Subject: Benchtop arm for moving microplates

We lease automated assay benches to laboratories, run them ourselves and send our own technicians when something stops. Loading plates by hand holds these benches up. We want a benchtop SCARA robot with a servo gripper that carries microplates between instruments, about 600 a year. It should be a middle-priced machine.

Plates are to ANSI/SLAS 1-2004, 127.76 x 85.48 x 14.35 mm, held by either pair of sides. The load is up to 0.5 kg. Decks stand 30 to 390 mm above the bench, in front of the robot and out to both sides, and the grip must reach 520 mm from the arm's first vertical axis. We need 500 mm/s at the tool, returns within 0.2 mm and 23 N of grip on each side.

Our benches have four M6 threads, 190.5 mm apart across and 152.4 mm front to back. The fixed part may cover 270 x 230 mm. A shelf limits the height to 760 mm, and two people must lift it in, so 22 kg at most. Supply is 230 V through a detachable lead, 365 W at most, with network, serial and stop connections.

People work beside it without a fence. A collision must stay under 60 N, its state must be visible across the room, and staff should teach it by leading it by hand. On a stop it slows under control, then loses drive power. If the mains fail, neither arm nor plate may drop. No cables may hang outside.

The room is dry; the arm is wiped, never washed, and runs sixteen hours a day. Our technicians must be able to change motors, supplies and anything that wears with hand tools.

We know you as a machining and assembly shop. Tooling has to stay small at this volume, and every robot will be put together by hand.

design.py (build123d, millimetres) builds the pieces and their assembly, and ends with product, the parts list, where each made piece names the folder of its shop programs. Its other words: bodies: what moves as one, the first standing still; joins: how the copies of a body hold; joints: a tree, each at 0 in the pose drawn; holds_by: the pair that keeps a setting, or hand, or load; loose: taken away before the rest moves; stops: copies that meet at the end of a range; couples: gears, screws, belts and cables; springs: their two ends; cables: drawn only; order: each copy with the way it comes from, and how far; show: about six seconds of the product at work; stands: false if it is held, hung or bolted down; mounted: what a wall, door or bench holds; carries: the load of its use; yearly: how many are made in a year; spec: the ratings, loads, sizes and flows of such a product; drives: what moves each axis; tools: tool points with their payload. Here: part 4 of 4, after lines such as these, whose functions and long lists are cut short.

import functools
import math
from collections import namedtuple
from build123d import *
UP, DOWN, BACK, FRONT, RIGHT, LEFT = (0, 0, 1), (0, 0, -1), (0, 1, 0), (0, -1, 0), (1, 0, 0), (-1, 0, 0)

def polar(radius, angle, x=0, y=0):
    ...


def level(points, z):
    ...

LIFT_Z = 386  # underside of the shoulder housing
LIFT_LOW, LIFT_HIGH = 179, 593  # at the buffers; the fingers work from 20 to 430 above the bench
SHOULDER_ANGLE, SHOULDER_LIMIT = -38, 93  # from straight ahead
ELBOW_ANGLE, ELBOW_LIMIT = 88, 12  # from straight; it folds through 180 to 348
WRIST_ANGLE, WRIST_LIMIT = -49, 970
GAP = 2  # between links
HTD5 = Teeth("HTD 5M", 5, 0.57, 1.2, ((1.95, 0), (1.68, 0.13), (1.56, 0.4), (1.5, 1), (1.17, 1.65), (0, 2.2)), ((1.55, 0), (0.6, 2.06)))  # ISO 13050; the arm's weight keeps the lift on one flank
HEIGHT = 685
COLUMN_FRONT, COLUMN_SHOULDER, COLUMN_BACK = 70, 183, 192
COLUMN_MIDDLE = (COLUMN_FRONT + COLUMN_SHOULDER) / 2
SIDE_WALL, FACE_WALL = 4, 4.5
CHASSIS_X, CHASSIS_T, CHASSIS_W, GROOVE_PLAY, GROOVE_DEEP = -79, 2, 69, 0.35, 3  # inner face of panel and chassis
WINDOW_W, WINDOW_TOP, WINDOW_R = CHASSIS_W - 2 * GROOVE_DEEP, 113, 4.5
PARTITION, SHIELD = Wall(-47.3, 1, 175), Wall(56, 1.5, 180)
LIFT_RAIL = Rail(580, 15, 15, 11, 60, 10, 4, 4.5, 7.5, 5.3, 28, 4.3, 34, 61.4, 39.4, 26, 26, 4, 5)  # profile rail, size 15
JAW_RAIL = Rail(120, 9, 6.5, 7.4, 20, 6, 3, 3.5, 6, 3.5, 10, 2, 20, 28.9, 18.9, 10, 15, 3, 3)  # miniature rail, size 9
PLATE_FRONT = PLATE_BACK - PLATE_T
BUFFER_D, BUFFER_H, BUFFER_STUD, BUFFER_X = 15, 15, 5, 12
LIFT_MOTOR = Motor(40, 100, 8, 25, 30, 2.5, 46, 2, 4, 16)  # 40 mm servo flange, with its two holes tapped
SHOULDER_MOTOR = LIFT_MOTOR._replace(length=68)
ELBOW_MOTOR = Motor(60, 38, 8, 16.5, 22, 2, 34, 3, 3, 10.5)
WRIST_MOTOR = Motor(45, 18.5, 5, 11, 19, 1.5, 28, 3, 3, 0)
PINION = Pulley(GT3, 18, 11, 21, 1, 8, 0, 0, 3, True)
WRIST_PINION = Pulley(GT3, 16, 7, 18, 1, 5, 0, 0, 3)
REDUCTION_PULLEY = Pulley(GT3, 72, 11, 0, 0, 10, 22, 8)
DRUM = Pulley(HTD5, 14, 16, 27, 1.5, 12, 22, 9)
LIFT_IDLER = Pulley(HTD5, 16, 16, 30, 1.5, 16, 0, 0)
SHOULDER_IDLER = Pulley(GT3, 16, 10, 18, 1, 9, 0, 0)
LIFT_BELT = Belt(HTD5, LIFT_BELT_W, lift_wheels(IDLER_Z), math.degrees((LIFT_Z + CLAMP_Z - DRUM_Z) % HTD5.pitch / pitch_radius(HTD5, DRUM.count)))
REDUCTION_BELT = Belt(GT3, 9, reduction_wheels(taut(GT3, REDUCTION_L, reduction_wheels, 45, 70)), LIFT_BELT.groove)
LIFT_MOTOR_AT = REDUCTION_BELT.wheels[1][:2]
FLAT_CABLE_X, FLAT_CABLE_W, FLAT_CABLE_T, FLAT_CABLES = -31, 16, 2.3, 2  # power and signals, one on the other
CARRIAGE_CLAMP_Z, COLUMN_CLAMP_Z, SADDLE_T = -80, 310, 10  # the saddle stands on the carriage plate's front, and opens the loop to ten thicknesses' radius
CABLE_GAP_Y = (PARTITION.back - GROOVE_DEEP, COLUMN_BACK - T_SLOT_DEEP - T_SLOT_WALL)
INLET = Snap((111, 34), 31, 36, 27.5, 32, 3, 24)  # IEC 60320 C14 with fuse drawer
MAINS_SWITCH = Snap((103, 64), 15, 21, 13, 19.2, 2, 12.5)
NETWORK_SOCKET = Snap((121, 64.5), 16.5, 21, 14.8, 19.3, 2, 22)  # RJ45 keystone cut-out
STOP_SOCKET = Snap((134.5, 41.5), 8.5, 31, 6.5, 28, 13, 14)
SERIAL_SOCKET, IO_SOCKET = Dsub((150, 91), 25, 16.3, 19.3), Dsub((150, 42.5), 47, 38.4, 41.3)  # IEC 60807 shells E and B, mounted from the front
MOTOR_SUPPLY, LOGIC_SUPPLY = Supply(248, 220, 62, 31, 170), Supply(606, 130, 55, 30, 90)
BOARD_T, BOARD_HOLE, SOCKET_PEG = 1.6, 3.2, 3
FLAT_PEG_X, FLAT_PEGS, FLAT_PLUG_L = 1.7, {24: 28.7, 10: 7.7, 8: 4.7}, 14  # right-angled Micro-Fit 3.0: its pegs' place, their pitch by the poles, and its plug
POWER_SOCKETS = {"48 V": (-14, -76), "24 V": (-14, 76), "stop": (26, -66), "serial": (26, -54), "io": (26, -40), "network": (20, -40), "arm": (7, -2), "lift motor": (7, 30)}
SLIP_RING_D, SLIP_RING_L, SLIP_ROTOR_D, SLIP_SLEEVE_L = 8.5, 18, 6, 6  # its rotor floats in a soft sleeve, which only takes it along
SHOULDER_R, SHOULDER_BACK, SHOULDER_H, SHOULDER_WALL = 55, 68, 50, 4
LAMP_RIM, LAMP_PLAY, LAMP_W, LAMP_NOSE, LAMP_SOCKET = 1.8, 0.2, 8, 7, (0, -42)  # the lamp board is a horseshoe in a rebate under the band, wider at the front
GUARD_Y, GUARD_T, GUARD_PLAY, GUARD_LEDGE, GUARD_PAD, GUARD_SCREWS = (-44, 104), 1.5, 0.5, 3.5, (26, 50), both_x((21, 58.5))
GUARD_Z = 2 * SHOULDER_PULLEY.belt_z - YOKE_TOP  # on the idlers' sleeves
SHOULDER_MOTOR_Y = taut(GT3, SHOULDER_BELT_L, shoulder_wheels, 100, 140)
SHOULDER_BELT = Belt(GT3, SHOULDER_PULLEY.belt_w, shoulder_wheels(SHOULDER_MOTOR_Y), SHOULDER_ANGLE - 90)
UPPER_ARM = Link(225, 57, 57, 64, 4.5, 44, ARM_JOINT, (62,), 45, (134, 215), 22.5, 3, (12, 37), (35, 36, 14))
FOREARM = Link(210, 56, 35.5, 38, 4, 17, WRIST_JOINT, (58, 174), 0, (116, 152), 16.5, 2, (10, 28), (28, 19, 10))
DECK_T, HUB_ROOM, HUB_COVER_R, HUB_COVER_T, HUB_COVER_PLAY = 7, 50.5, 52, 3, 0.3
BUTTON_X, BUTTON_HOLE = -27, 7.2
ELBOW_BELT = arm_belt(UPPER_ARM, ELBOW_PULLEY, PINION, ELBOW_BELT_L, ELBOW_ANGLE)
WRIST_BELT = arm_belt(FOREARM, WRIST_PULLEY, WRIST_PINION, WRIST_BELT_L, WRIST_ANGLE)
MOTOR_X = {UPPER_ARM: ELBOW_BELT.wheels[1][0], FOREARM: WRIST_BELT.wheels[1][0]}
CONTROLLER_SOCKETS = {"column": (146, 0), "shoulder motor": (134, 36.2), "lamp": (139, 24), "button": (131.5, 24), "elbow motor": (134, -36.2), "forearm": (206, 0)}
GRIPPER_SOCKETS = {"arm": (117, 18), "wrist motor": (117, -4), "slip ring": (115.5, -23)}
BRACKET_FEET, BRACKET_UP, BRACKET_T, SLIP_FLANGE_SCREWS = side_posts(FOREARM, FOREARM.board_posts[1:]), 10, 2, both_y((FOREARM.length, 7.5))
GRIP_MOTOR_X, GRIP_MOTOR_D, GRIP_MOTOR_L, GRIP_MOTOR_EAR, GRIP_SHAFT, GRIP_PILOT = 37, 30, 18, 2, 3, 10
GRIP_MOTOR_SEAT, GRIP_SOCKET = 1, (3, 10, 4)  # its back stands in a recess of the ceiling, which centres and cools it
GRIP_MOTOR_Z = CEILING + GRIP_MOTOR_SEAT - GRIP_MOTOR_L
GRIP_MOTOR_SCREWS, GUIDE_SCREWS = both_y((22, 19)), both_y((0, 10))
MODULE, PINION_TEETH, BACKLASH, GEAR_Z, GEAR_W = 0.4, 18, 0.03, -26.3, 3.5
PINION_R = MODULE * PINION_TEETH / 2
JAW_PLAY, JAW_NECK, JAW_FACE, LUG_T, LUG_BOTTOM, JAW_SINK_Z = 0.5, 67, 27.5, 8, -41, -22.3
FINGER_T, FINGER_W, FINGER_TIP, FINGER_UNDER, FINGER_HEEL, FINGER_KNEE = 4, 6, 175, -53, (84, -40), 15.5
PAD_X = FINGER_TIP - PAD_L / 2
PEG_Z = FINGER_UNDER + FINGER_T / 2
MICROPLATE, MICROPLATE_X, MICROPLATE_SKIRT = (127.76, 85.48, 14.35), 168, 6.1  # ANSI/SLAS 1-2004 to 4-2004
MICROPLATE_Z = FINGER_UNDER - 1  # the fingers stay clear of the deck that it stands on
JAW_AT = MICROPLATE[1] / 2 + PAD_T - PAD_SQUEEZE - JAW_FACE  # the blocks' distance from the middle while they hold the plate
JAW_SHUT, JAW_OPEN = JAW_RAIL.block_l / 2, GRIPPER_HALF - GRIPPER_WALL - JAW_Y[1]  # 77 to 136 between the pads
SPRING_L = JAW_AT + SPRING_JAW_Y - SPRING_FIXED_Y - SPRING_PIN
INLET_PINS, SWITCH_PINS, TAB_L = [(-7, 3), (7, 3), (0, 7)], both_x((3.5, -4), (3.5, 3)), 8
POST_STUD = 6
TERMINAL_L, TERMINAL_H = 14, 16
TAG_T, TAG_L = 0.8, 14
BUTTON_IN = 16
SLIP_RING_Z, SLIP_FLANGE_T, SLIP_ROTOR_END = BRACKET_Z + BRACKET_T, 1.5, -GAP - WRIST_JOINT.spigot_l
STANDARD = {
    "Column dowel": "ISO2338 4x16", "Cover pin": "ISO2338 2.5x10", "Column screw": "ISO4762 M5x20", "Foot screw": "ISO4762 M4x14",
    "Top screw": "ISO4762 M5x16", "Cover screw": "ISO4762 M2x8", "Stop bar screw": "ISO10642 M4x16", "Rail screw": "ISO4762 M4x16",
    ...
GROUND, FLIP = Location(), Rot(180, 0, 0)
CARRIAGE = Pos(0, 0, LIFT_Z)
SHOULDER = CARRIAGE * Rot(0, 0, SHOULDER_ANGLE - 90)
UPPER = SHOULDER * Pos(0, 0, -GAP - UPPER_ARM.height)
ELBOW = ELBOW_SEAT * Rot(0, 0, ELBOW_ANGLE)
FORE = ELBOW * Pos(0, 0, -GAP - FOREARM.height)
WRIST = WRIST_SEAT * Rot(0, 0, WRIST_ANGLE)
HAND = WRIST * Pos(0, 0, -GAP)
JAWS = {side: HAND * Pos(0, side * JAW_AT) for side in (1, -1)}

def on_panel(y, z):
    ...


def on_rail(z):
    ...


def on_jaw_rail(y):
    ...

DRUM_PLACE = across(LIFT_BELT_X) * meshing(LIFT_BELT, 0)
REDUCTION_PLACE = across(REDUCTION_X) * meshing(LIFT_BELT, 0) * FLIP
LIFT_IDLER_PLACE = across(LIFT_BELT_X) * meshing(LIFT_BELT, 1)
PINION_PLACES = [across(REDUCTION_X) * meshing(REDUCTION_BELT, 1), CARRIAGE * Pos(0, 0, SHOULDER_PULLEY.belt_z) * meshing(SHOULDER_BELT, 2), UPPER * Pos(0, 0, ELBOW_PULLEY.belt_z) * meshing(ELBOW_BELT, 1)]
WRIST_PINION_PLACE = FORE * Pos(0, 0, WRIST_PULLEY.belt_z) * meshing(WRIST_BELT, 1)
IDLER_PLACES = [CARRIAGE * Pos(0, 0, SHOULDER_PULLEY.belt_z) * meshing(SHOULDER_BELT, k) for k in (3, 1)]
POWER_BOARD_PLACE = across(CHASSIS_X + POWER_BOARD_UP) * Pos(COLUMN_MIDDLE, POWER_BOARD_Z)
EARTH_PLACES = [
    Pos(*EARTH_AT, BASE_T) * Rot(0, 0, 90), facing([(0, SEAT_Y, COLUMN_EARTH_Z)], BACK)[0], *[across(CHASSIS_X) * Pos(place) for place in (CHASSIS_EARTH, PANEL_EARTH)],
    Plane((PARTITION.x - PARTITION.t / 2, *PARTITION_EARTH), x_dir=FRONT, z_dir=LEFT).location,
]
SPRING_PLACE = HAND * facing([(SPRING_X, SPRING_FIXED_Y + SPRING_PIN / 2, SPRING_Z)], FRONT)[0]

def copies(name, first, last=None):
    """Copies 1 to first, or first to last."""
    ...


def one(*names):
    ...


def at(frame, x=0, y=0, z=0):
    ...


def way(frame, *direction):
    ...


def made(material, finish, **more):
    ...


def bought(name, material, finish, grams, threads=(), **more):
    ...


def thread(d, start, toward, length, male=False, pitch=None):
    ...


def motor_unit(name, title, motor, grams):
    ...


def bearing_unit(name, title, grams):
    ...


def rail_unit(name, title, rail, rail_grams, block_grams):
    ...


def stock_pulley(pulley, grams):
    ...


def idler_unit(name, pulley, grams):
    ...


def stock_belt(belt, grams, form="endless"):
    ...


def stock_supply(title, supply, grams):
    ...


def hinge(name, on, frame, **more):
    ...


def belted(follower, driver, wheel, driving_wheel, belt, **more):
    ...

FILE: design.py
def lead(d, finish, *stretches):
    """A cable along straight runs; each stretch is a body, its frame, and corners in that frame. A bend's radius is three diameters, or the corner's fourth number."""
    bodies, points, radii = zip(*[(body, Vector(at(frame, *corner[:3])), (*corner, 3.02 * d)[3]) for body, frame, *corners in stretches for corner in corners])
    ways = [(b - a).normalized() for a, b in zip(points, points[1:])]
    through = [(bodies[0], points[0], ways[0])]
    for body, point, radius, arrives, leaves in zip(bodies[1:], points[1:], radii[1:], ways, ways[1:]):
        reach = radius * math.tan(math.radians(arrives.get_angle(leaves)) / 2)
        for place, heading in ((point - arrives * reach, arrives), (point + leaves * reach, leaves)):
            through += [(body, place, heading)] * ((place - through[-1][1]).length > 0.2)
    through.append((bodies[-1], points[-1], ways[-1]))
    return {"d": d, "finish": finish, "through": [[body, *([round(v, 3) for v in vector] for vector in place)] for body, *place in through]}


def put(names, coming=None, travel=30, **more):
    return {"put": [names] if isinstance(names, str) else names, **({"from": list(coming), "travel": travel} if coming else {}), **more}


def group(name, *steps):
    return {"group": name, "steps": list(steps)}


def bearing(name, k):
    return [f"{name} bearing outer-{k}", f"{name} bearing inner-{k}"]


def arm_joint_steps(k, pulley):
    """Joint 1 is the shoulder, 2 the elbow; the housing is there already. The shaft comes before the spacers, and centres them."""
    return [
        put(f"Backstop-{k}", DOWN), put(bearing("Joint", 2 * k - 1), UP, 60),
        group(f"shaft {k}", put(f"Joint shaft-{k}"), put(f"Pulley dowel-{k}", UP), put(f"Flange dowel-{k}", DOWN)), put(f"@shaft {k}", DOWN, 50),
        put(f"Inner spacer-{k}", UP, 60), put(f"Outer spacer-{k}", UP, 60), put(bearing("Joint", 2 * k), UP, 60),
        put(f"Clamp ring-{k}", UP, 40), put(copies("Ring screw", 4 * k - 3, 4 * k), UP, 40), put(pulley, UP, 60), put(copies("Pulley screw", 4 * k - 3, 4 * k), UP, 40),
    ]


def keyed_steps(k, coming):
    """Motor 1 is the lift's, 2 the shoulder's, 3 the elbow's."""
    frame = PINION_PLACES[k - 1]
    return [put(f"Motor key-{k}", way(frame, -1, 0, 0), 10), put(f"Motor pulley-{k}", coming), put(f"Pinion set screw-{k}", way(frame, 1, 0, 0), 15)]


def flat_motor_steps(name, k, *pulley_steps):
    return [
        group(f"{name} drive", put(one(f"{name} motor", f"{name} rotor")), put(f"{name} motor plate-1", DOWN), put(copies("Flat motor screw", 3 * k - 2, 3 * k), DOWN), *pulley_steps),
        put(f"@{name} drive", UP, 70), put(f"{name} belt-1", in_place="threaded"), put(copies("Motor plate screw", 4 * k - 3, 4 * k), UP, 50),
    ]


def lid_steps(name, k):
    return [group(f"{name} lid", put(f"{name} lid-1"), put(copies("Lid insert", 4 * k - 3, 4 * k), DOWN, 10)), put(f"@{name} lid", UP, 30), put(copies("Lid screw", 4 * k - 3, 4 * k), DOWN, 100)]


def jaw_copies(k, name):
    return [f"{name}-1", f"Jaw block-{k}", f"Rack-{k}", f"Finger-{k}", f"Finger pad-{k}", f"Finger dowel-{k}", *copies("Jaw screw", 4 * k - 3, 4 * k), *copies("Rack screw", 2 * k - 1, 2 * k), *copies("Finger screw", 2 * k - 1, 2 * k)]


def jaw_steps_of_order(k, name, side):
    """The rack lies in its guide and in mesh when it is screwed to the jaw."""
    outward = way(HAND, 0, side, 0)
    return [
        group(f"finger {k}", put(f"Finger-{k}"), put(f"Finger pad-{k}", way(HAND, 0, -side, 0), 10)),
        group(name, put(f"{name}-1"), *[put("Spring pin-1", UP)] * (side > 0), put(f"Finger dowel-{k}", outward), put(f"@finger {k}", outward), put(copies("Finger screw", 2 * k - 1, 2 * k), outward)),
        put(f"Rack-{k}", DOWN), put(f"@{name}", DOWN), put(copies("Jaw screw", 4 * k - 3, 4 * k), DOWN), put(copies("Rack screw", 2 * k - 1, 2 * k), DOWN),
    ]


def jaw_rail_steps():
    """Each half of the rail is screwed down while both blocks stand on the other."""
    shove = lambda side: {f"Jaw block-{k}": way(HAND, 0, side * JAW_SHUT * (2 + side * own) - own * JAW_AT, 0) for k, own in ((1, 1), (2, -1))}
    return [put(copies("Jaw rail screw", first, first + 2), DOWN, 40, aside=shove(side)) for first, side in ((1, 1), (4, -1))]


def shaft_copies(k):
    return [f"Joint shaft-{k}", f"Inner spacer-{k}", f"Pulley dowel-{k}", f"Flange dowel-{k}", *copies("Joint bearing inner", 2 * k - 1, 2 * k), *copies("Pulley screw", 4 * k - 3, 4 * k), *copies("Flange screw", 4 * k - 3, 4 * k)]


def seat_copies(k):
    return [f"Outer spacer-{k}", f"Clamp ring-{k}", f"Backstop-{k}", *copies("Joint bearing outer", 2 * k - 1, 2 * k), *copies("Ring screw", 4 * k - 3, 4 * k)]


def link_copies(k):
    return [*copies("Lid insert", 4 * k - 3, 4 * k), *copies("Lid screw", 4 * k - 3, 4 * k), *copies("Hub screw", 3 * k - 2, 3 * k), *copies("Motor plate screw", 4 * k - 3, 4 * k), *copies("Flat motor screw", 3 * k - 2, 3 * k), *copies("Board screw", 4 * k + 2, 4 * k + 5)]


def pressed(parts, into):
    return [[part, into, "press"] for part in parts]


WHITE, BARE, MILLED, SHEET = "#f1f1f5 paint", "aluminium", "aluminium 6061-T6", "aluminium 5052-H32"
MADE = {
    "Base plate": made(MILLED, WHITE), "Column": made("aluminium 6063-T6", WHITE, inside="black paint"), "Front cover": made("aluminium 6063-T6", WHITE),
    "Top plate": made(MILLED, "#d4d6dc paint"), "Stop bar": made(SHEET, "black anodised aluminium"), "Connector panel": made(SHEET, "#e4e5e8 paint"), "Supply chassis": made(SHEET, "black anodised aluminium"),
    "Power board": made("FR4", "black"), "Drive plate": made(MILLED, BARE), "Bearing post": made(MILLED, BARE), "Drum shaft": made("stainless steel 303", "stainless steel"),
    "Idler arm": made(MILLED, "black anodised aluminium"), "Cable clamp": made(MILLED, "black anodised aluminium"), "Carriage plate": made(MILLED, "black anodised aluminium"),
    "Belt clamp": made(MILLED, "black anodised aluminium"), "Carriage yoke": made(MILLED, "black anodised aluminium"), "Shoulder housing": made(MILLED, WHITE),
    "Lamp board": made("FR4", "white"), "Light band": made("PC", "#3fa3e0 plastic"), "Shoulder cap": made("ABS", "#f1f1f5 plastic"),
    "Outer spacer": made("stainless steel 303", "stainless steel"), "Inner spacer": made("stainless steel 303", "stainless steel"), "Clamp ring": made(MILLED, BARE),
    "Joint shaft": made("stainless steel 303", "stainless steel"), "Shoulder pulley": made(MILLED, BARE), "Elbow pulley": made(MILLED, BARE),
    "Upper arm": made("aluminium A356", WHITE), "Forearm": made("aluminium A356", WHITE), "Upper arm lid": made("ABS", "#e8eaf2 plastic"), "Forearm lid": made("ABS", "#e8eaf2 plastic"),
    "Shoulder hub cover": made(SHEET, WHITE), "Elbow hub cover": made(SHEET, WHITE), "Elbow motor plate": made(SHEET, BARE), "Wrist motor plate": made(SHEET, BARE),
    "Controller board": made("FR4", "green"), "Gripper board": made("FR4", "green"), "Slip ring bracket": made("stainless steel 304", "stainless steel"),
    "Wrist clamp ring": made(MILLED, BARE), "Wrist shaft": made("stainless steel 303", "stainless steel"), "Wrist pulley": made(MILLED, BARE),
    "Gripper housing": made(MILLED, WHITE), "Gripper sole": made(SHEET, WHITE), "Gripper front plate": made(SHEET, WHITE), "Gripper pinion": made("brass C360", "brass"),
    "Left jaw": made(MILLED, BARE), "Right jaw": made(MILLED, BARE), "Rack": made("stainless steel 303", "stainless steel"), "Finger": made("aluminium 7075-T6", BARE),
    "Finger pad": made("rubber NBR", "black rubber"), "Jaw spring": made("spring steel", "steel"), "Belt guard": made(SHEET, "black anodised aluminium"),
    "Slot filler": made("rubber EPDM", "#f1f1f5 plastic"), "Rack guide": made("acetal (POM)", "white plastic"), "Harness bush": made("acetal (POM)", "white plastic"),
    "Partition": made(SHEET, "black paint"), "Belt shield": made("aluminium 6063-T6", "black paint"), "Cable saddle": made(MILLED, "black anodised aluminium"),
}
GRIP_MOTOR_NAME, SLIP_RING_NAME = "flat brushless motor 30 x 18, 48 V 6 W (0.35 A, 0.7 A peak), 0.016 N m through a planetary stage of 10:1 that turns back freely, 0.144 N m, with encoder and socket", "capsule slip ring 8.5 mm, 8 circuits of 2 A"
MATCHED = "25 degrees, sealed, matched back to back for a light preload"
BOUGHT = {
    **motor_unit("Lift", "brushless servo motor 40 square, 48 V 100 W, 0.32 N m, with absolute encoder and 24 V spring brake of 0.8 N m", LIFT_MOTOR, 700),
    **motor_unit("Shoulder", "brushless servo motor 40 square, 48 V 100 W, 0.32 N m, with absolute encoder", SHOULDER_MOTOR, 450),
    **motor_unit("Elbow", "flat brushless servo motor 60 x 38, 48 V 100 W, 0.27 N m, with absolute encoder", ELBOW_MOTOR, 380),
    **motor_unit("Wrist", "flat brushless servo motor 45 x 18.5, 48 V 30 W, 0.055 N m, with absolute encoder", WRIST_MOTOR, 95),
    "Gripper motor": bought(GRIP_MOTOR_NAME, "aluminium", "black paint", 42, [thread(2, p, DOWN, 4) for p in level(GUIDE_SCREWS, 0)]), "Gripper rotor": bought(GRIP_MOTOR_NAME, "steel", "ground steel", 12),
    **bearing_unit("Drum", "ball bearing 6900-2Z, 10 x 22 x 6", 9.5), **bearing_unit("Joint", f"angular contact ball bearing 71807, 35 x 47 x 7, {MATCHED}", 29),
    **bearing_unit("Wrist", f"angular contact ball bearing 71804, 20 x 32 x 7, {MATCHED}", 18),  # their load lines lie 19 apart
    **rail_unit("Lift", "profile rail and carriage 15, standard, 580 long, two carriages, 11.4 kN", LIFT_RAIL, 840, 180),
    **rail_unit("Jaw", "profile rail and carriage miniature 9, standard, 120 long, two carriages, 1.86 kN", JAW_RAIL, 46, 16),
    "Lift drum": stock_pulley(DRUM, 24), "Reduction pulley": stock_pulley(REDUCTION_PULLEY, 108), "Motor pulley": stock_pulley(PINION, 6), "Wrist motor pulley": stock_pulley(WRIST_PINION, 4),
    **idler_unit("Lift idler", LIFT_IDLER, 30), **idler_unit("Shoulder idler", SHOULDER_IDLER, 7),
    "Lift belt": stock_belt(LIFT_BELT, 70, "open, with both ends in the clamp"),
    "Reduction belt": stock_belt(REDUCTION_BELT, 5), "Shoulder belt": stock_belt(SHOULDER_BELT, 9), "Elbow belt": stock_belt(ELBOW_BELT, 8), "Wrist belt": stock_belt(WRIST_BELT, 5),
    "Idler axle": bought("shoulder screw 8 x 20, M6, ISO 7379", "steel", "black steel", 15, [thread(6, (0, 0, 0), DOWN, 11, True)]),
    "Buffer": bought("rubber buffer 15 x 15 with M4 stud", "rubber", "black rubber", 6, [thread(4, (0, 0, 0), DOWN, BUFFER_STUD, True)]),
    "Stop pin": bought("hardened dowel pin 4 m6 x 30, steel, ISO 8734", "hardened steel, 60 HRC", "ground steel", 2.96),
    "Backstop": bought("hardened dowel pin 6 m6 x 20, steel, ISO 8734", "hardened steel, 60 HRC", "ground steel", 4.44),
    "Stop sleeve": bought("rubber sleeve 3.8 x 7 x 16", "rubber", "black rubber", 0.5), "Backstop sleeve": bought("polyurethane rubber sleeve 5.8 x 8 x 5.5, 90 Shore A", "rubber", "black rubber", 0.15),
    "Motor key": bought("parallel key 3 x 3 x 10, round ends, JIS B 1301", "steel", "steel", 0.66), "Hub pin": bought("slotted spring pin 3 x 22, ISO 8752", "spring steel", "black steel", 0.75),
    "Mains inlet": bought("IEC appliance inlet C14, 10 A, with 4 A slow fuse, snap-in, 2 mm panel", "pa6", "black plastic", 17),
    "Mains switch": bought("rocker switch 21 x 15, 2-pole, 250 V 6 A, snap-in", "pa66", "#12402c plastic", 5),
    "Network socket": bought("RJ45 panel socket, snap-in", "pbt", "dark grey plastic", 8), "Stop socket": bought("pluggable terminal block, 8 poles, 3.5 pitch, snap-in", "pa66", "black plastic", 9),
    "Serial socket": bought("D-sub socket, 9 poles", "steel", "dark grey paint", 6), "IO socket": bought("D-sub socket, 25 poles", "steel", "dark grey paint", 12),
    "Jack screw": bought("D-sub jack screw M3", "brass", "nickel", 1, [thread(3, (0, 0, 0), DOWN, POST_STUD, True)]),
    "Motor supply": stock_supply("slim enclosed power supply 90-264 V to 48 V 350 W, 7.3 A, 220 x 62 x 31, touch-proof terminals", MOTOR_SUPPLY, 680),
    "Logic supply": stock_supply("slim enclosed power supply 90-264 V to 24 V 100 W, 4.2 A, 130 x 55 x 30, touch-proof terminals", LOGIC_SUPPLY, 300),
    **dict.fromkeys(("Spring post", "Spring pin"), bought("grooved pin with neck DIN 1469, 4 x 14", "steel", "steel", 1.3)),
    "Earth tag": bought("ring terminal M4", "copper", "tin", 1),
    "Brake button": bought("miniature push button 7 mm, momentary, 24 V 1 A", "brass", "dark grey plastic", 4, [thread(7, (0, 0, -4), UP, 4 + HUB_COVER_T, True, 0.75)]),
    "Button nut": bought("slotted round panel nut M7x0.75", "brass", "nickel", 0.6, [thread(7, (0, 0, 0), UP, 2, False, 0.75)]),
    "Bracket standoff": bought("hexagon standoff M3 x 10, male and female", "brass", "nickel", 2, [thread(3, (0, 0, 0), DOWN, POST_STUD, True), thread(3, (0, 0, BRACKET_UP), DOWN, 7)]),
    "Slip ring": bought(SLIP_RING_NAME, "pbt", "black plastic", 4), "Slip ring rotor": bought(SLIP_RING_NAME, "pbt", "black plastic", 2),
    "Slip ring sleeve": bought("silicone sleeve 5.8 x 10.2 x 6, 40 Shore A", "silicone", "black rubber", 0.4),
    "Microplate": bought("microplate, 96 wells, ANSI/SLAS", "polystyrene", "#a4a5a6 plastic", 60, prop=True),
}
JAW_WAY = way(HAND, 0, 1, 0)
BONDED_RINGS = [(copies("Joint bearing outer", 2), "Shoulder housing-1"), (copies("Joint bearing outer", 3, 4), "Upper arm-1"), (copies("Wrist bearing outer", 2), "Forearm-1")]

# ---------------------------------------------------------------- cable ways
LIVE, NEUTRAL, EARTH, PLUS, MINUS, SHEATH = "brown plastic", "blue plastic", "#9bc53d plastic", "red plastic", "black plastic", "black rubber"
WIRE_D, POWER_BUNDLE_D, SIGNAL_BUNDLE_D, MOTOR_LEAD_D, SIGNAL_D, PLUG_H = 2, 7, 6, 4, 3, 7
TERMINAL_X, TERMINAL_Y = CHASSIS_X + TERMINAL_H + 3, [COLUMN_MIDDLE + 11 * k - 16.5 for k in range(4)]
AC_Z, DC_Z = ([supply.z + end * side * (supply.length - TERMINAL_L) / 2 for supply, end in ((MOTOR_SUPPLY, 1), (LOGIC_SUPPLY, -1))] for side in (-1, 1))
INLET_TABS = [at(on_panel(*INLET.at), u, v, -INLET.deep - TAB_L) for u, v in INLET_PINS]
SWITCH_TABS = [at(on_panel(*MAINS_SWITCH.at), u, v, -MAINS_SWITCH.deep - TAB_L) for u, v in SWITCH_PINS]
BASE_TAG, COLUMN_TAG, CHASSIS_TAG, PANEL_TAG, PARTITION_TAG = (at(place, -TAG_L, 0, 2) for place in EARTH_PLACES)

POWER_PLUGS = {name: at(POWER_BOARD_PLACE, *place, BOARD_T + PLUG_H) for name, place in POWER_SOCKETS.items()}
CONTROLLER_PLUGS = {name: (*place, UPPER_ARM.post_z + BOARD_T + PLUG_H) for name, place in CONTROLLER_SOCKETS.items()}
GRIPPER_PLUGS = {name: (*place, FOREARM.post_z + BOARD_T + PLUG_H) for name, place in GRIPPER_SOCKETS.items()}
LOOP_LEGS = 245  # the rolling loop's two straight legs together
LOOP_Z = (COLUMN_CLAMP_Z + LIFT_Z + CARRIAGE_CLAMP_Z - LOOP_LEGS) / 2  # the centre of its bend
SLIT_POWER, SLIT_SIGNAL = (-40, 132, -45), (-33, 139, -45)  # over the carriage's clamp each flat cable is slit, and its cores run on in a sleeve
DECK_Z, MOUTH_Z = GUARD_Z + GUARD_T, 48.9  # the sleeves lie on the belt guard, and rise from it to bend into the bush
WINDOW_Z = (46.4, 40.6, 37.2)  # in the upper arm's window the two bundles lie on the motor's lead, and that on the thin ones


def mains_wire(finish, inlet, switch):
    x, (_, y0, z0), (_, y1, z1) = inlet[0] + 10, inlet, switch
    return lead(WIRE_D, finish, ("frame", GROUND, inlet, (x, y0, z0), (x, y1, z1), switch))


def earth_wire(*points):
    return lead(WIRE_D, EARTH, ("frame", GROUND, *points))


def switched_wire(finish, switch, y):
    x, start = TERMINAL_X - 1.5, switch[1]
    return lead(WIRE_D, finish, ("frame", GROUND, (x, *switch[1:]), (x, start, WINDOW_TOP - 5), (TERMINAL_X, y, WINDOW_TOP + 15), (TERMINAL_X, y, AC_Z[0])))


def supply_wire(finish, rail, z, side):
    x, y, end = POWER_PLUGS[rail]
    y0, y1 = TERMINAL_Y[side > 0], y + side * 2.5
    return lead(WIRE_D, finish, ("frame", GROUND, (TERMINAL_X, y0, z), (TERMINAL_X, (y0 + y1) / 2, (z + end) / 2), (x, y1, end)))


def panel_lead(d, start, x, y, socket):
    """From the back of a panel socket up the column's rear corner."""
    end, turn = POWER_PLUGS[socket], -51
    return lead(d, SHEATH, ("frame", GROUND, start, (turn, *start[1:]), (turn, y, start[2] + 9 * d), (x, y, AC_Z[0]), (x, y, end[2]), end))


def flat_plug(name):
    """Through a plug that lies on the controller, into its socket."""
    x, y, z = CONTROLLER_PLUGS[name]
    return (x - FLAT_PLUG_L, y, z), (x, y, z)


def power_plug(name, along=0):
    """Out of a plug that lies on the power board, toward the column's back."""
    u, v = POWER_SOCKETS[name]
    return [at(POWER_BOARD_PLACE, u + reach, v + along, BOARD_T + PLUG_H - 3) for reach in (0, FLAT_PLUG_L + 10)]


def flat_cable(k, along, end):
    """From the power board, behind the partition and through both clamps; the first lies outside."""
    off, start, gap = (k + 0.5) * FLAT_CABLE_T, power_plug("arm", along), (PARTITION.back + CABLE_GAP_Y[1]) / 2
    back, front = (FLAT_CABLE_X, COLUMN_BACK - FACE_WALL - off), (FLAT_CABLE_X, PLATE_FRONT - SADDLE_T - FLAT_CABLES * FLAT_CABLE_T + off)
    z, radius = start[1][2], (back[1] - front[1]) / 2
    return lead(
        FLAT_CABLE_T, SHEATH, ("frame", GROUND, *start, (-51, gap, z), (-40, gap, z), (*back, z - 15), (*back, COLUMN_CLAMP_Z), (*back, LOOP_Z - radius, radius), (*front, LOOP_Z - radius, radius)),
        ("lift", CARRIAGE, (*front, CARRIAGE_CLAMP_Z), (*front, CARRIAGE_CLAMP_Z + 12), end),
    )


def panel_back(socket, deep):
    return at(on_panel(*socket.at), z=-deep)


def through_shoulder(d, finish, start, place, angle, z, *end):
    """From the carriage down the hollow shaft, and out of the hub through the window."""
    x, y = place
    down = (UPPER.inverse() * CARRIAGE * Pos(x, y)).position
    return lead(d, finish, ("lift", CARRIAGE, *start, (x, y, start[-1][2])), ("shoulder", UPPER, (down.X, down.Y, z), (*polar(UPPER_ARM.root_r + 4, angle), z), *end))


product = {
    "name": "Benchtop SCARA plate handling robot",
    "yearly": 600,
    "pieces": {**{name: {"folder": name.lower().replace(" ", "_"), **piece} for name, piece in MADE.items()}, **BOUGHT, **{name: {"bought": norm} for name, norm in STANDARD.items()}},
    "bodies": {
        "frame": one("Base plate", "Column"),
        "lift drum": [*one("Drum shaft", "Lift drum", "Reduction pulley"), *copies("Drum bearing inner", 2), *copies("Hub pin", 2)],
        "lift rotor": one("Lift rotor", "Motor pulley", "Motor key", "Pinion set screw"),
        "lift idler": one("Lift idler"),
        "lift": [
            *one("Carriage plate", "Belt clamp", "Carriage yoke", "Shoulder motor", "Shoulder belt", "Belt guard", "Harness bush", "Shoulder housing", "Lamp board", "Light band", "Shoulder cap", "Cable saddle"), "Cable clamp-2", *seat_copies(1),
            *copies("Lift block", 2), *copies("Block screw", 8), *copies("Belt clamp screw", 2), *copies("Stem dowel", 2), *copies("Stem screw", 4), *copies("Web screw", 4), *copies("Shoulder motor screw", 2),
            *copies("Shoulder idler sleeve", 2), *copies("Idler screw", 2), *copies("Stop pin", 2), *copies("Stop sleeve", 2), *copies("Guard screw", 2), *copies("Band screw", 3), *copies("Saddle screw", 2),
        ],
        "shoulder rotor": ["Shoulder rotor-1", "Motor pulley-2", "Motor key-2", "Pinion set screw-2"],
        "shoulder idler 1": ["Shoulder idler-1"],
        "shoulder idler 2": ["Shoulder idler-2"],
        "shoulder": [
            *one("Upper arm", "Upper arm lid", "Shoulder pulley", "Shoulder hub cover", "Brake button", "Button nut", "Elbow motor plate", "Elbow motor", "Elbow belt", "Controller board", "Backstop sleeve"),
            *shaft_copies(1), *seat_copies(2), *link_copies(1),
        ],
        "elbow rotor": ["Elbow rotor-1", "Motor pulley-3", "Motor key-3", "Pinion set screw-3"],
        "elbow": [
            *one("Forearm", "Forearm lid", "Elbow pulley", "Elbow hub cover", "Wrist motor plate", "Wrist motor", "Wrist belt", "Gripper board", "Slip ring bracket", "Slip ring", "Wrist clamp ring"),
            *shaft_copies(2), *link_copies(2), *copies("Bracket standoff", 2), *copies("Slip ring screw", 2), *copies("Wrist bearing outer", 2), *copies("Wrist ring screw", 3),
        ],
        "wrist rotor": ["Wrist rotor-1", "Wrist motor pulley-1", "Pinion set screw-4"],
        "wrist": [
            *one("Gripper housing", "Wrist shaft", "Wrist pulley", "Wrist dowel", "Slip ring rotor", "Slip ring sleeve", "Gripper sole", "Gripper front plate", "Gripper motor", "Rack guide", "Jaw rail", "Spring post", "Jaw spring"),
            "Pulley dowel-3", *copies("Guide screw", 2),
            *copies("Wrist bearing inner", 2), *copies("Wrist pulley screw", 3), *copies("Wrist flange screw", 4), *copies("Sole screw", 3), *copies("Front plate screw", 2), *copies("Gripper motor screw", 2), *copies("Jaw rail screw", JAW_RAIL.count),
        ],
        "gripper rotor": one("Gripper rotor", "Gripper pinion"),
        "grip": [*jaw_copies(1, "Left jaw"), "Spring pin-1"],
        "right jaw": jaw_copies(2, "Right jaw"),
        "microplate": one("Microplate"),
    },
    # Screws in metal are set with medium threadlocker, and the earth nuts on toothed washers; neither is listed
    "joins": [
        *pressed(copies("Column dowel", 2) + copies("Cover pin", 2), "Base plate-1"), *pressed(copies("Board standoff", 5) + ["Earth stud-1"], "Supply chassis-1"), *pressed(["Earth stud-2"], "Connector panel-1"),
        *pressed(["Earth stud-3"], "Partition-1"), ["Harness bush-1", "Belt guard-1", "snap"],
        *[[ring, housing, "glue"] for rings, housing in BONDED_RINGS for ring in rings],
        *[[part, "Connector panel-1", "snap"] for part in one("Mains inlet", "Mains switch", "Network socket", "Stop socket")],
        *[[filler, "Column-1", "glue"] for filler in copies("Slot filler", 2)], *pressed(one("Tension pin"), "Column-1"), *pressed(copies("Drum bearing inner", 2) + copies("Hub pin", 2), "Drum shaft-1"),
        *pressed(["Hub pin-1"], "Lift drum-1"), *pressed(["Hub pin-2"], "Reduction pulley-1"),
        *pressed(copies("Stem dowel", 2), "Carriage plate-1"), *pressed(copies("Stop pin", 2) + ["Backstop-1"], "Shoulder housing-1"),
        *[[f"Stop sleeve-{k}", f"Stop pin-{k}", "press"] for k in (1, 2)], ["Shoulder cap-1", "Light band-1", "glue"],
        *[join for k in (1, 2) for join in pressed([*copies("Joint bearing inner", 2 * k - 1, 2 * k), f"Pulley dowel-{k}", f"Flange dowel-{k}"], f"Joint shaft-{k}")],
        *pressed(["Backstop-2"], "Upper arm-1"), *pressed(one("Backstop sleeve"), "Backstop-2"), *pressed(one("Slip ring sleeve"), "Slip ring rotor-1"),
        *pressed(copies("Lid insert", 4), "Upper arm lid-1"), *pressed(copies("Lid insert", 5, 8), "Forearm lid-1"),
        *pressed([*copies("Wrist bearing inner", 2), "Pulley dowel-3", *one("Wrist dowel", "Slip ring sleeve")], "Wrist shaft-1"),
        *pressed(one("Spring post"), "Gripper housing-1"), ["Gripper pinion-1", "Gripper rotor-1", "glue"],
        *pressed(one("Spring pin", "Finger dowel"), "Left jaw-1"), *pressed(["Finger dowel-2"], "Right jaw-1"), *[[f"Finger pad-{k}", f"Finger-{k}", "press"] for k in (1, 2)],
    ],
    "joints": [
        {"name": "lift", "type": "slide", "on": "frame", "moves": "lift", "at": at(on_rail(LIFT_Z)), "axis": UP, "range": [LIFT_LOW - LIFT_Z, LIFT_HIGH - LIFT_Z]},
        hinge("shoulder", "lift", SHOULDER, range=[-SHOULDER_LIMIT - SHOULDER_ANGLE, SHOULDER_LIMIT - SHOULDER_ANGLE]),
        hinge("elbow", "shoulder", ELBOW, range=[ELBOW_LIMIT - ELBOW_ANGLE, 360 - ELBOW_LIMIT - ELBOW_ANGLE]),
        hinge("wrist", "elbow", WRIST, range=[-WRIST_LIMIT - WRIST_ANGLE, WRIST_LIMIT - WRIST_ANGLE]),
        {"name": "grip", "type": "slide", "on": "wrist", "moves": "grip", "at": at(on_jaw_rail(JAW_AT)), "axis": JAW_WAY, "range": [JAW_SHUT - JAW_AT, JAW_OPEN - JAW_AT]},
        {"name": "right jaw", "type": "slide", "on": "wrist", "moves": "right jaw", "at": at(on_jaw_rail(-JAW_AT)), "axis": way(HAND, 0, -1, 0), "range": [JAW_SHUT - JAW_AT, JAW_OPEN - JAW_AT]},
        {"name": "microplate", "type": "slide", "on": "wrist", "moves": "microplate", "at": at(HAND, MICROPLATE_X, 0, MICROPLATE_Z), "axis": way(HAND, 1, 0, 0), "range": [0, 100], "loose": True, "holds_by": one("Finger pad", "Microplate")},
        hinge("lift drum", "frame", DRUM_PLACE), hinge("lift rotor", "frame", PINION_PLACES[0]), hinge("lift idler", "frame", LIFT_IDLER_PLACE),
        hinge("shoulder rotor", "lift", PINION_PLACES[1]), hinge("shoulder idler 1", "lift", IDLER_PLACES[0]), hinge("shoulder idler 2", "lift", IDLER_PLACES[1]),
        hinge("elbow rotor", "shoulder", PINION_PLACES[2]), hinge("wrist rotor", "elbow", WRIST_PINION_PLACE), hinge("gripper rotor", "wrist", HAND * Pos(GRIP_MOTOR_X, 0, GEAR_Z)),
    ],
    "couples": [
        belted("lift drum", "lift", "Lift drum-1", "Belt clamp-1", "Lift belt-1", ratio=360 / (DRUM.count * HTD5.pitch)),
        belted("lift idler", "lift drum", "Lift idler-1", "Lift drum-1", "Lift belt-1"),
        belted("lift rotor", "lift drum", "Motor pulley-1", "Reduction pulley-1", "Reduction belt-1"),
        belted("shoulder rotor", "shoulder", "Motor pulley-2", "Shoulder pulley-1", "Shoulder belt-1"),
        *[belted(f"shoulder idler {k}", "shoulder", f"Shoulder idler-{k}", "Shoulder pulley-1", "Shoulder belt-1") for k in (1, 2)],
        belted("elbow rotor", "elbow", "Motor pulley-3", "Elbow pulley-1", "Elbow belt-1"),
        belted("wrist rotor", "wrist", "Wrist motor pulley-1", "Wrist pulley-1", "Wrist belt-1"),
        {"follows": "gripper rotor", "drive": "grip", "ratio": math.degrees(1 / PINION_R), "between": ["Gripper pinion-1", "Rack-1"]},
        {"follows": "right jaw", "drive": "gripper rotor", "ratio": math.radians(PINION_R), "between": ["Rack-2", "Gripper pinion-1"]},
    ],
    "stops": [
        {"joint": "lift", "at": LIFT_LOW - LIFT_Z, "between": ["Carriage plate-1", "Buffer-1"]},
        {"joint": "lift", "at": LIFT_HIGH - LIFT_Z, "between": ["Carriage plate-1", "Buffer-2"]},
        *[{"joint": "shoulder", "at": side * SHOULDER_LIMIT - SHOULDER_ANGLE, "between": ["Upper arm-1", f"Stop sleeve-{k}"]} for k, side in ((1, -1), (2, 1))],
        *[{"joint": "elbow", "at": angle - ELBOW_ANGLE, "between": ["Forearm-1", "Backstop sleeve-1"]} for angle in (ELBOW_LIMIT, 360 - ELBOW_LIMIT)],
        {"joint": "grip", "at": JAW_SHUT - JAW_AT, "between": ["Jaw block-1", "Jaw block-2"]},
        {"joint": "grip", "at": JAW_OPEN - JAW_AT, "between": ["Left jaw-1", "Gripper housing-1"]},
    ],
    "springs": [{"copy": "Jaw spring-1", "from": ["wrist", at(SPRING_PLACE)], "to": ["grip", at(SPRING_PLACE, z=SPRING_L)]}],  # it pulls the jaws shut
    "drives": [  # motor times ratio, less 2% a belt; whatever the axes could do, the controller holds the tool to 500 mm/s and 0.2 g, and a collision to 60 N
        {"joint": "lift", "by": one("Lift motor", "Lift rotor"), "rated": 110, "peak": 330, "speed": 500, "brake": True},
        {"joint": "shoulder", "by": one("Shoulder motor", "Shoulder rotor"), "rated": 1.55, "peak": 4.7, "speed": 360},
        {"joint": "elbow", "by": one("Elbow motor", "Elbow rotor"), "rated": 1.15, "peak": 3.5, "speed": 720},
        {"joint": "wrist", "by": one("Wrist motor", "Wrist rotor"), "rated": 0.2, "peak": 0.6, "speed": 720},
        {"joint": "grip", "by": one("Gripper motor", "Gripper rotor"), "rated": 37, "peak": 74, "speed": 100},  # less 7% for racks and rail; with the spring, 28 N a finger, and 7 N to spare wide open
    ],
    "tools": [{"on": "Gripper housing-1", "at": at(HAND, PAD_X, 0, PEG_Z), "payload_kg": 0.5}],
    # Rails
    #   230 V: inlet with 4 A fuse, two-pole switch, both supplies; earth to the base plate, and on to column, panel, chassis, supplies and partition. All tabs take fully insulated receptacles.
    #   48 V 7.3 A: motor supply, through a 7.5 A fuse, a soft-start transistor and two force-guided stop relays on the power board, which also dumps braking energy; a 1 A fuse for the gripper.
    #   24 V 4.2 A: logic supply, through a 3 A fuse; relays, lift brake and boards; stop socket, IO socket (0.5 A each) and lamp (0.2 A) behind fuses that reset.
    #   12 V, 5 V and 3.3 V, 0.5 A each: made from the 24 V on the boards.
    #   3.6 V 2.6 Ah: a lithium AA cell on the power board keeps the encoders' turn count for a year and more; after it the datum pins and the lower buffer give the zeros back.
    # Drivers and inputs
    #   Lift, shoulder and elbow motors (2.7 A, 8 A peak) and wrist motor (0.9 A, 3 A peak): four DRV8332 bridges (13 A peak) on the controller; each motor's lead carries its encoder's pair too.
    #   The lift's phases, encoder and brake (24 V 0.4 A, switched on the controller) pass through the flat cables and the power board.
    #   Gripper motor (0.35 A, 0.7 A peak) and its encoder: the bridge on the gripper board, through the slip ring.
    #   Stop button and interlock: two loops on the stop socket feed the relays' coils. Open, they start the ramp (0.26 s from full speed), after which the controller sets the brake;
    #   0.5 s after they open, timers cut the 48 V of all five drives and the brake's current without it (IEC 60204-1, category 1);
    #   the controller gives power again only on a command, and only if both relays had let go.
    #   Brake button: grounds the brake directly, so that it works during a stop too; the lift's windings are then shorted, and the arm sinks slowly. Lamp: the controller. There is no fan.
    #   Network, serial and IO sockets: through the power board and the flat cables. Of the IO socket one isolated input and one isolated output are wired
    # Column harness: one flat cable of 8 cores of 0.75 mm2 (two each for 48 V and ground, three phases, brake), and one of 8 cores of 0.25 and 0.14 mm2 and four screened pairs;
    # their cores run unbroken, from plug to plug, on through sleeves of 7 and 6 mm
    "cables": [
        *[mains_wire(finish, inlet, switch) for finish, inlet, switch in zip((LIVE, NEUTRAL), INLET_TABS, SWITCH_TABS)],
        *[switched_wire(finish, switch, y) for finish, switch, y in zip((LIVE, NEUTRAL), SWITCH_TABS[2:], TERMINAL_Y[1::-1])],
        earth_wire(INLET_TABS[2], (BASE_TAG[0], *INLET_TABS[2][1:]), (BASE_TAG[0], INLET_TABS[2][1], BASE_TAG[2]), BASE_TAG),
        earth_wire(BASE_TAG, (BASE_TAG[0], 118, BASE_TAG[2]), (-26, 118, 22), (-26, *COLUMN_TAG[1:]), COLUMN_TAG),
        earth_wire(BASE_TAG, (BASE_TAG[0], 118, BASE_TAG[2]), (-34, 122, 58), (-56, 135, 95), (-70, 112, 106), (PANEL_TAG[0], 110, PANEL_TAG[2]), PANEL_TAG),
        earth_wire(PANEL_TAG, (PANEL_TAG[0], 114, PANEL_TAG[2]), (CHASSIS_TAG[0], 114, CHASSIS_TAG[2]), CHASSIS_TAG),
        earth_wire(CHASSIS_TAG, (CHASSIS_TAG[0], 114, CHASSIS_TAG[2]), *[(TERMINAL_X, y, CHASSIS_TAG[2]) for y in (114, TERMINAL_Y[2])], (TERMINAL_X, TERMINAL_Y[2], AC_Z[0])),
        earth_wire(PARTITION_TAG, (PARTITION_TAG[0], TERMINAL_Y[2], PARTITION_TAG[2]), (TERMINAL_X, TERMINAL_Y[2], AC_Z[1])),
        lead(5, SHEATH, ("frame", GROUND, *[(TERMINAL_X + 1.5, y, z) for y, z in ((TERMINAL_Y[1], AC_Z[0]), (176, AC_Z[0]), (176, AC_Z[1]), (TERMINAL_Y[2], AC_Z[1]))])),
        *[supply_wire(finish, rail, z, side) for rail, z in zip(("48 V", "24 V"), DC_Z) for finish, side in ((PLUS, -1), (MINUS, 1))],
        panel_lead(SIGNAL_D, panel_back(STOP_SOCKET, STOP_SOCKET.deep), -65, 163, "stop"),
        panel_lead(SIGNAL_D, panel_back(SERIAL_SOCKET, 10), -65, 167, "serial"),
        panel_lead(SIGNAL_D, panel_back(IO_SOCKET, 10), -65, 171, "io"),
        lead(SIGNAL_D, SHEATH, ("frame", GROUND, panel_back(NETWORK_SOCKET, NETWORK_SOCKET.deep), (-48, *NETWORK_SOCKET.at), (-56, 159.5, 80), (-54, 159.5, AC_Z[0]), (-54, 159.5, POWER_PLUGS["network"][2]), POWER_PLUGS["network"])),
        lead(MOTOR_LEAD_D, SHEATH, ("frame", GROUND, (-50.5, LIFT_MOTOR_AT[0], LIFT_MOTOR_AT[1] + 19), (-50.5, LIFT_MOTOR_AT[0], 124), (-50.5, 166, 124), (-53, 166, 400), (-66, 172, 430), (-66, 172, POWER_PLUGS["lift motor"][2]), *power_plug("lift motor")[::-1])),
        flat_cable(0, 11, SLIT_POWER), flat_cable(1, -7, SLIT_SIGNAL),
        through_shoulder(POWER_BUNDLE_D, SHEATH, [SLIT_POWER, (*SLIT_POWER[:2], DECK_Z + 3.6), (-39.5, 48, DECK_Z + 3.6), (-10, 33.5, MOUTH_Z)], (-3.3, -3.5), 31, WINDOW_Z[0], (84, 34.5, 48), (105, 34.5, 49.5), (125.5, 14, 49.5), (127, -6, 49.5)),
        through_shoulder(SIGNAL_BUNDLE_D, SHEATH, [SLIT_SIGNAL, (*SLIT_SIGNAL[:2], DECK_Z + 3.1), (-33, 100, DECK_Z + 3.1), (41, 100, DECK_Z + 3.1), (41, 42, DECK_Z + 3.1), (27, 22.5, MOUTH_Z + 0.5)], (3.2, -3.5), 38.5, WINDOW_Z[0], (72, 40, 51.5), (104, 35, 57.5), (120, 20, 57.5), (130, 10, 56)),
        through_shoulder(MOTOR_LEAD_D, SHEATH, [(18, SHOULDER_MOTOR_Y - 16, -44), (36, 107, -44), (36, 107, 52), (37.3, 76, MOUTH_Z - 1), (37.3, 56, MOUTH_Z - 1), (20, 25, MOUTH_Z - 1)], (0, 4), 39, WINDOW_Z[1], (80, 41, WINDOW_Z[1]), (104, 43, 50), *flat_plug("shoulder motor")),
        through_shoulder(WIRE_D, SHEATH, [(*LAMP_SOCKET, SHOULDER_H + 1.2)], (3.5, 3), 35, WINDOW_Z[2], (80, 36, WINDOW_Z[2]), (108, 34, WINDOW_Z[2]), (122, 27, WINDOW_Z[2]), (125, 27, 58), CONTROLLER_PLUGS["lamp"]),
        lead(WIRE_D, SHEATH, ("shoulder", UPPER, (BUTTON_X, 0, BUTTON_IN), (BUTTON_X, 0, 30), (20, 2, WINDOW_Z[2]), (*polar(UPPER_ARM.root_r + 4, 29), WINDOW_Z[2]), (80, 33, WINDOW_Z[2]), (106, 31, WINDOW_Z[2]), (121, 24, WINDOW_Z[2]), (125, 24, 55), CONTROLLER_PLUGS["button"])),
        lead(MOTOR_LEAD_D, SHEATH, ("shoulder", UPPER, (*polar(ELBOW_MOTOR.size / 2 - 1, -65, MOTOR_X[UPPER_ARM]), 55), *flat_plug("elbow motor"))),
        lead(5, SHEATH, ("shoulder", UPPER, CONTROLLER_PLUGS["forearm"], (UPPER_ARM.length, 0, CONTROLLER_PLUGS["forearm"][2])), ("elbow", FORE, (0, 0, 23.5), (*polar(FOREARM.root_r + 6, 28), 23.5), (95, 30, 25), GRIPPER_PLUGS["arm"])),
        lead(SIGNAL_D, SHEATH, ("elbow", FORE, (*polar(WRIST_MOTOR.size / 2, -30, MOTOR_X[FOREARM]), 28), GRIPPER_PLUGS["wrist motor"])),
        lead(2.5, SHEATH, ("elbow", FORE, GRIPPER_PLUGS["slip ring"], (141, 0, 33.6), (FOREARM.length - SLIP_RING_D / 2, 0, 33.6))),
        lead(2.5, SHEATH, ("wrist", WRIST, (0, 0, SLIP_ROTOR_END), (0, 0, GRIP_MOTOR_Z + GRIP_MOTOR_L / 2 - GAP), (GRIP_MOTOR_X - GRIP_MOTOR_D / 2 - GRIP_SOCKET[0], 0, GRIP_MOTOR_Z + GRIP_MOTOR_L / 2 - GAP))),
    ],
    # The first screw of each slotted mount is left slack until its belt is taut. Each link's leads are drawn through its shaft and plugged before its lid goes on;
    # the forearm is closed with its harness hanging out of the hub, and the upper arm last of all
    "order": [
        put("Base plate-1"), put(copies("Column dowel", 2) + copies("Cover pin", 2), UP), put("Earth tag-1", UP), put("Earth screw-1", UP),
        group("post", put("Bearing post-1"), put(bearing("Drum", 1), RIGHT), put("Buffer-1", UP)),
        group("drum", put("Drum shaft-1"), put("Lift drum-1", LEFT, 50), put("Hub pin-1", way(DRUM_PLACE, 1, 0, 0))),
        group("lift motor", put(one("Lift motor", "Lift rotor")), *keyed_steps(1, RIGHT)),
        group(
            "lift drive", put("Drive plate-1"), put(bearing("Drum", 2), LEFT), put("@drum", LEFT, 40), put("@post", LEFT), put("@lift motor", LEFT, 40), put("Lift motor screw-1", RIGHT),
            put("Reduction pulley-1", RIGHT), put("Hub pin-2", way(REDUCTION_PLACE, 1, 0, 0), 40), put("Reduction belt-1", in_place="threaded"), put("Lift motor screw-2", RIGHT),
        ),
        put("@lift drive", UP), put(copies("Foot screw", 5), DOWN),
        group(
            "chassis", put("Supply chassis-1"), put(copies("Board standoff", 5) + ["Earth stud-1"], LEFT), put(one("Motor supply", "Logic supply"), RIGHT), put(copies("Supply screw", 8), LEFT),
            put("Power board-1", RIGHT, 40), put(copies("Board screw", 5), RIGHT, 40), put("Earth tag-3", RIGHT, 40), put("Earth nut-1", RIGHT, 40),
        ),
        group(
            "panel", put("Connector panel-1"), put("Earth stud-2", LEFT), put("Earth tag-4", RIGHT), put("Earth nut-2", RIGHT),
            put(one("Serial socket", "IO socket"), LEFT, 40), put(copies("Jack screw", 4), LEFT), put(copies("Jack nut", 4), RIGHT), put(one("Mains switch", "Network socket", "Stop socket"), LEFT, 40),
        ),
        group("idler", put("Idler arm-1"), put(one("Lift idler", "Lift idler sleeve"), RIGHT), put("Idler axle-1", RIGHT, 40)),
        group(
            "column", put("Column-1"), put("Tension pin-1", BACK), put("Lift rail-1", FRONT, 130), put(copies("Rail screw", LIFT_RAIL.count), FRONT, 130), put("Earth tag-2", FRONT, 130), put("Earth screw-2", FRONT, 130),
            put("Cable clamp-1", FRONT, 130), put(copies("Cable clamp screw", 2), FRONT, 130), put("@chassis", DOWN, HEIGHT), put("@panel", DOWN, 120),
        ),
        put("@column", UP, 120), put(copies("Column screw", 4), DOWN), put("Mains inlet-1", LEFT, 40),
        group("shoulder motor", put(one("Shoulder motor", "Shoulder rotor")), *keyed_steps(2, UP)),
        group("carriage plate", put("Carriage plate-1"), put(copies("Stem dowel", 2), FRONT), put(copies("Lift block", 2), BACK), put(copies("Block screw", 8), FRONT)),
        group("guard", put("Belt guard-1"), put("Harness bush-1", UP)),
        group(
            "carriage", put("Shoulder housing-1"), put(copies("Stop pin", 2), DOWN), put(copies("Stop sleeve", 2), DOWN), *arm_joint_steps(1, "Shoulder pulley-1"),
            put("Carriage yoke-1", BACK), put(copies("Web screw", 4), BACK, 90), put("@shoulder motor", DOWN, 60), put("Shoulder motor screw-1", UP, 40),
            *[put([f"Shoulder idler-{k}", f"Shoulder idler sleeve-{k}"], UP) for k in (1, 2)], put("Shoulder belt-1", in_place="threaded"), put("Shoulder motor screw-2", UP, 40), put("@guard", UP), put(copies("Idler screw", 2) + copies("Guard screw", 2), UP),
            put("@carriage plate", BACK), put(copies("Stem screw", 4), BACK, 50),
        ),
        put("@carriage", UP, 400), put("@idler", UP, 70), put("Idler arm screw-1", FRONT, 130), put("Lift belt-1", in_place="threaded"),
        put("Belt clamp-1", path=[[0, -6, 0], [0, 0, -45], [-20, 0, 0], [0, -90, 0]]), put(copies("Belt clamp screw", 2), FRONT, 100), put("Tension screw-1", UP, 50), put("Idler arm screw-2", FRONT, 130),
        put("Cable saddle-1", FRONT, 100), put("Cable clamp-2", FRONT, 100), put(copies("Saddle screw", 2), FRONT, 100),
        group("partition", put("Partition-1"), put("Earth stud-3", RIGHT), put("Earth tag-5", LEFT), put("Earth nut-3", LEFT)),
        put("@partition", UP, HEIGHT), put("Belt shield-1", UP, HEIGHT), put("Front cover-1", UP, HEIGHT), put(copies("Slot filler", 2), FRONT, 10),
        group("top", put("Top plate-1"), put("Stop bar-1", DOWN), put(copies("Stop bar screw", 2), UP), put("Buffer-2", DOWN)),
        put("@top", UP), put(copies("Top screw", 4) + copies("Cover screw", 2), UP),
        group(
            "upper arm", put("Upper arm-1"), *arm_joint_steps(2, "Elbow pulley-1"), put("Backstop sleeve-1", DOWN), *flat_motor_steps("Elbow", 1, *keyed_steps(3, DOWN)),
            put("Controller board-1", UP), put(copies("Board screw", 6, 9), UP),
        ),
        put("@upper arm", DOWN), put(copies("Flange screw", 4), DOWN, 80),
        group("hub cover", put("Shoulder hub cover-1"), put("Brake button-1", UP), put("Button nut-1", DOWN)), put("@hub cover", DOWN), put(copies("Hub screw", 3), DOWN),
        group("wrist shaft", put("Wrist shaft-1"), put("Pulley dowel-3", UP), put("Wrist dowel-1", DOWN)),
        group("slip ring", put("Slip ring bracket-1"), put(one("Slip ring", "Slip ring rotor"), UP, 40), put(copies("Slip ring screw", 2), UP)),
        group(
            "forearm", put("Forearm-1"), put(bearing("Wrist", 1), UP, 40), put("@wrist shaft", DOWN, 40), put(bearing("Wrist", 2), UP, 40), put("Wrist clamp ring-1", UP), put(copies("Wrist ring screw", 3), UP),
            put("Wrist pulley-1", UP, 40), put(copies("Wrist pulley screw", 3), UP), *flat_motor_steps("Wrist", 2, put("Wrist motor pulley-1", DOWN), put("Pinion set screw-4", way(WRIST_PINION_PLACE, 1, 0, 0), 15)),
            put("Gripper board-1", UP), put(copies("Board screw", 10, 11) + copies("Bracket standoff", 2), UP), put("@slip ring", UP, 40), put(copies("Board screw", 12, 13), UP), put("Slip ring sleeve-1", DOWN, 15), *lid_steps("Forearm", 2),
        ),
        put("@forearm", DOWN), put(copies("Flange screw", 5, 8), DOWN, 60), *lid_steps("Upper arm", 1), put("Elbow hub cover-1", DOWN), put(copies("Hub screw", 4, 6), DOWN),
        group("gripper motor", put(one("Gripper motor", "Gripper rotor")), put("Rack guide-1", DOWN), put(copies("Guide screw", 2), DOWN), put("Gripper pinion-1", DOWN)),
        group(
            "gripper", put("Gripper housing-1"), put("Spring post-1", DOWN), put(["Jaw rail-1", *copies("Jaw block", 2)], DOWN, 40), *jaw_rail_steps(),
            put("@gripper motor", DOWN, 40), put(copies("Gripper motor screw", 2), DOWN), put("Jaw spring-1", DOWN), *jaw_steps_of_order(1, "Left jaw", 1), *jaw_steps_of_order(2, "Right jaw", -1),
            put("Gripper front plate-1", way(HAND, 1, 0, 0), 100), put(copies("Front plate screw", 2), way(HAND, 1, 0, 0)),
        ),
        put("@gripper", DOWN), put(copies("Wrist flange screw", 4), DOWN, 50), put("Gripper sole-1", DOWN), put(copies("Sole screw", 3), DOWN),
        put("Lamp board-1", UP), put("Light band-1", UP), put("Shoulder cap-1", UP), put(copies("Band screw", 3), UP), put("Microplate-1", way(HAND, 1, 0, 0), 100),
    ],
    "show": [
        {"move": {"lift": 170, "shoulder": 20, "elbow": -20}, "seconds": 1},
        {"move": {"shoulder": 75, "elbow": 170, "wrist": -245}, "seconds": 2},
        {"move": {"lift": -190}, "seconds": 1},
        {"move": {"grip": 12}, "seconds": 0.4},
        {"move": {"grip": 0}, "seconds": 0.4},
        {"move": {"lift": 0, "shoulder": 0, "elbow": 0, "wrist": 0}, "seconds": 2},
    ],
    "stands": False,
    "mounted": one("Base plate"),  # by four M6 screws that belong to the bench
    "carries": [{"on": copies("Finger", 2), "newtons": 5}],
    "spec": {
        "grams": 19000,
        "size": [None, None, HEIGHT], "volts": 230, "watts": 365,
        "loads": [  # the grip, and slow collisions
            {"on": "Finger-1", "newtons": 23, "way": JAW_WAY, "at": at(JAWS[1], PAD_X, JAW_FACE, PEG_Z)}, {"on": "Gripper housing-1", "newtons": 60, "way": UP},
            {"on": "Finger-2", "newtons": 60, "way": UP, "at": at(JAWS[-1], FINGER_TIP - 1, -JAW_FACE - FINGER_W / 2, FINGER_UNDER)},
        ],
    },
}
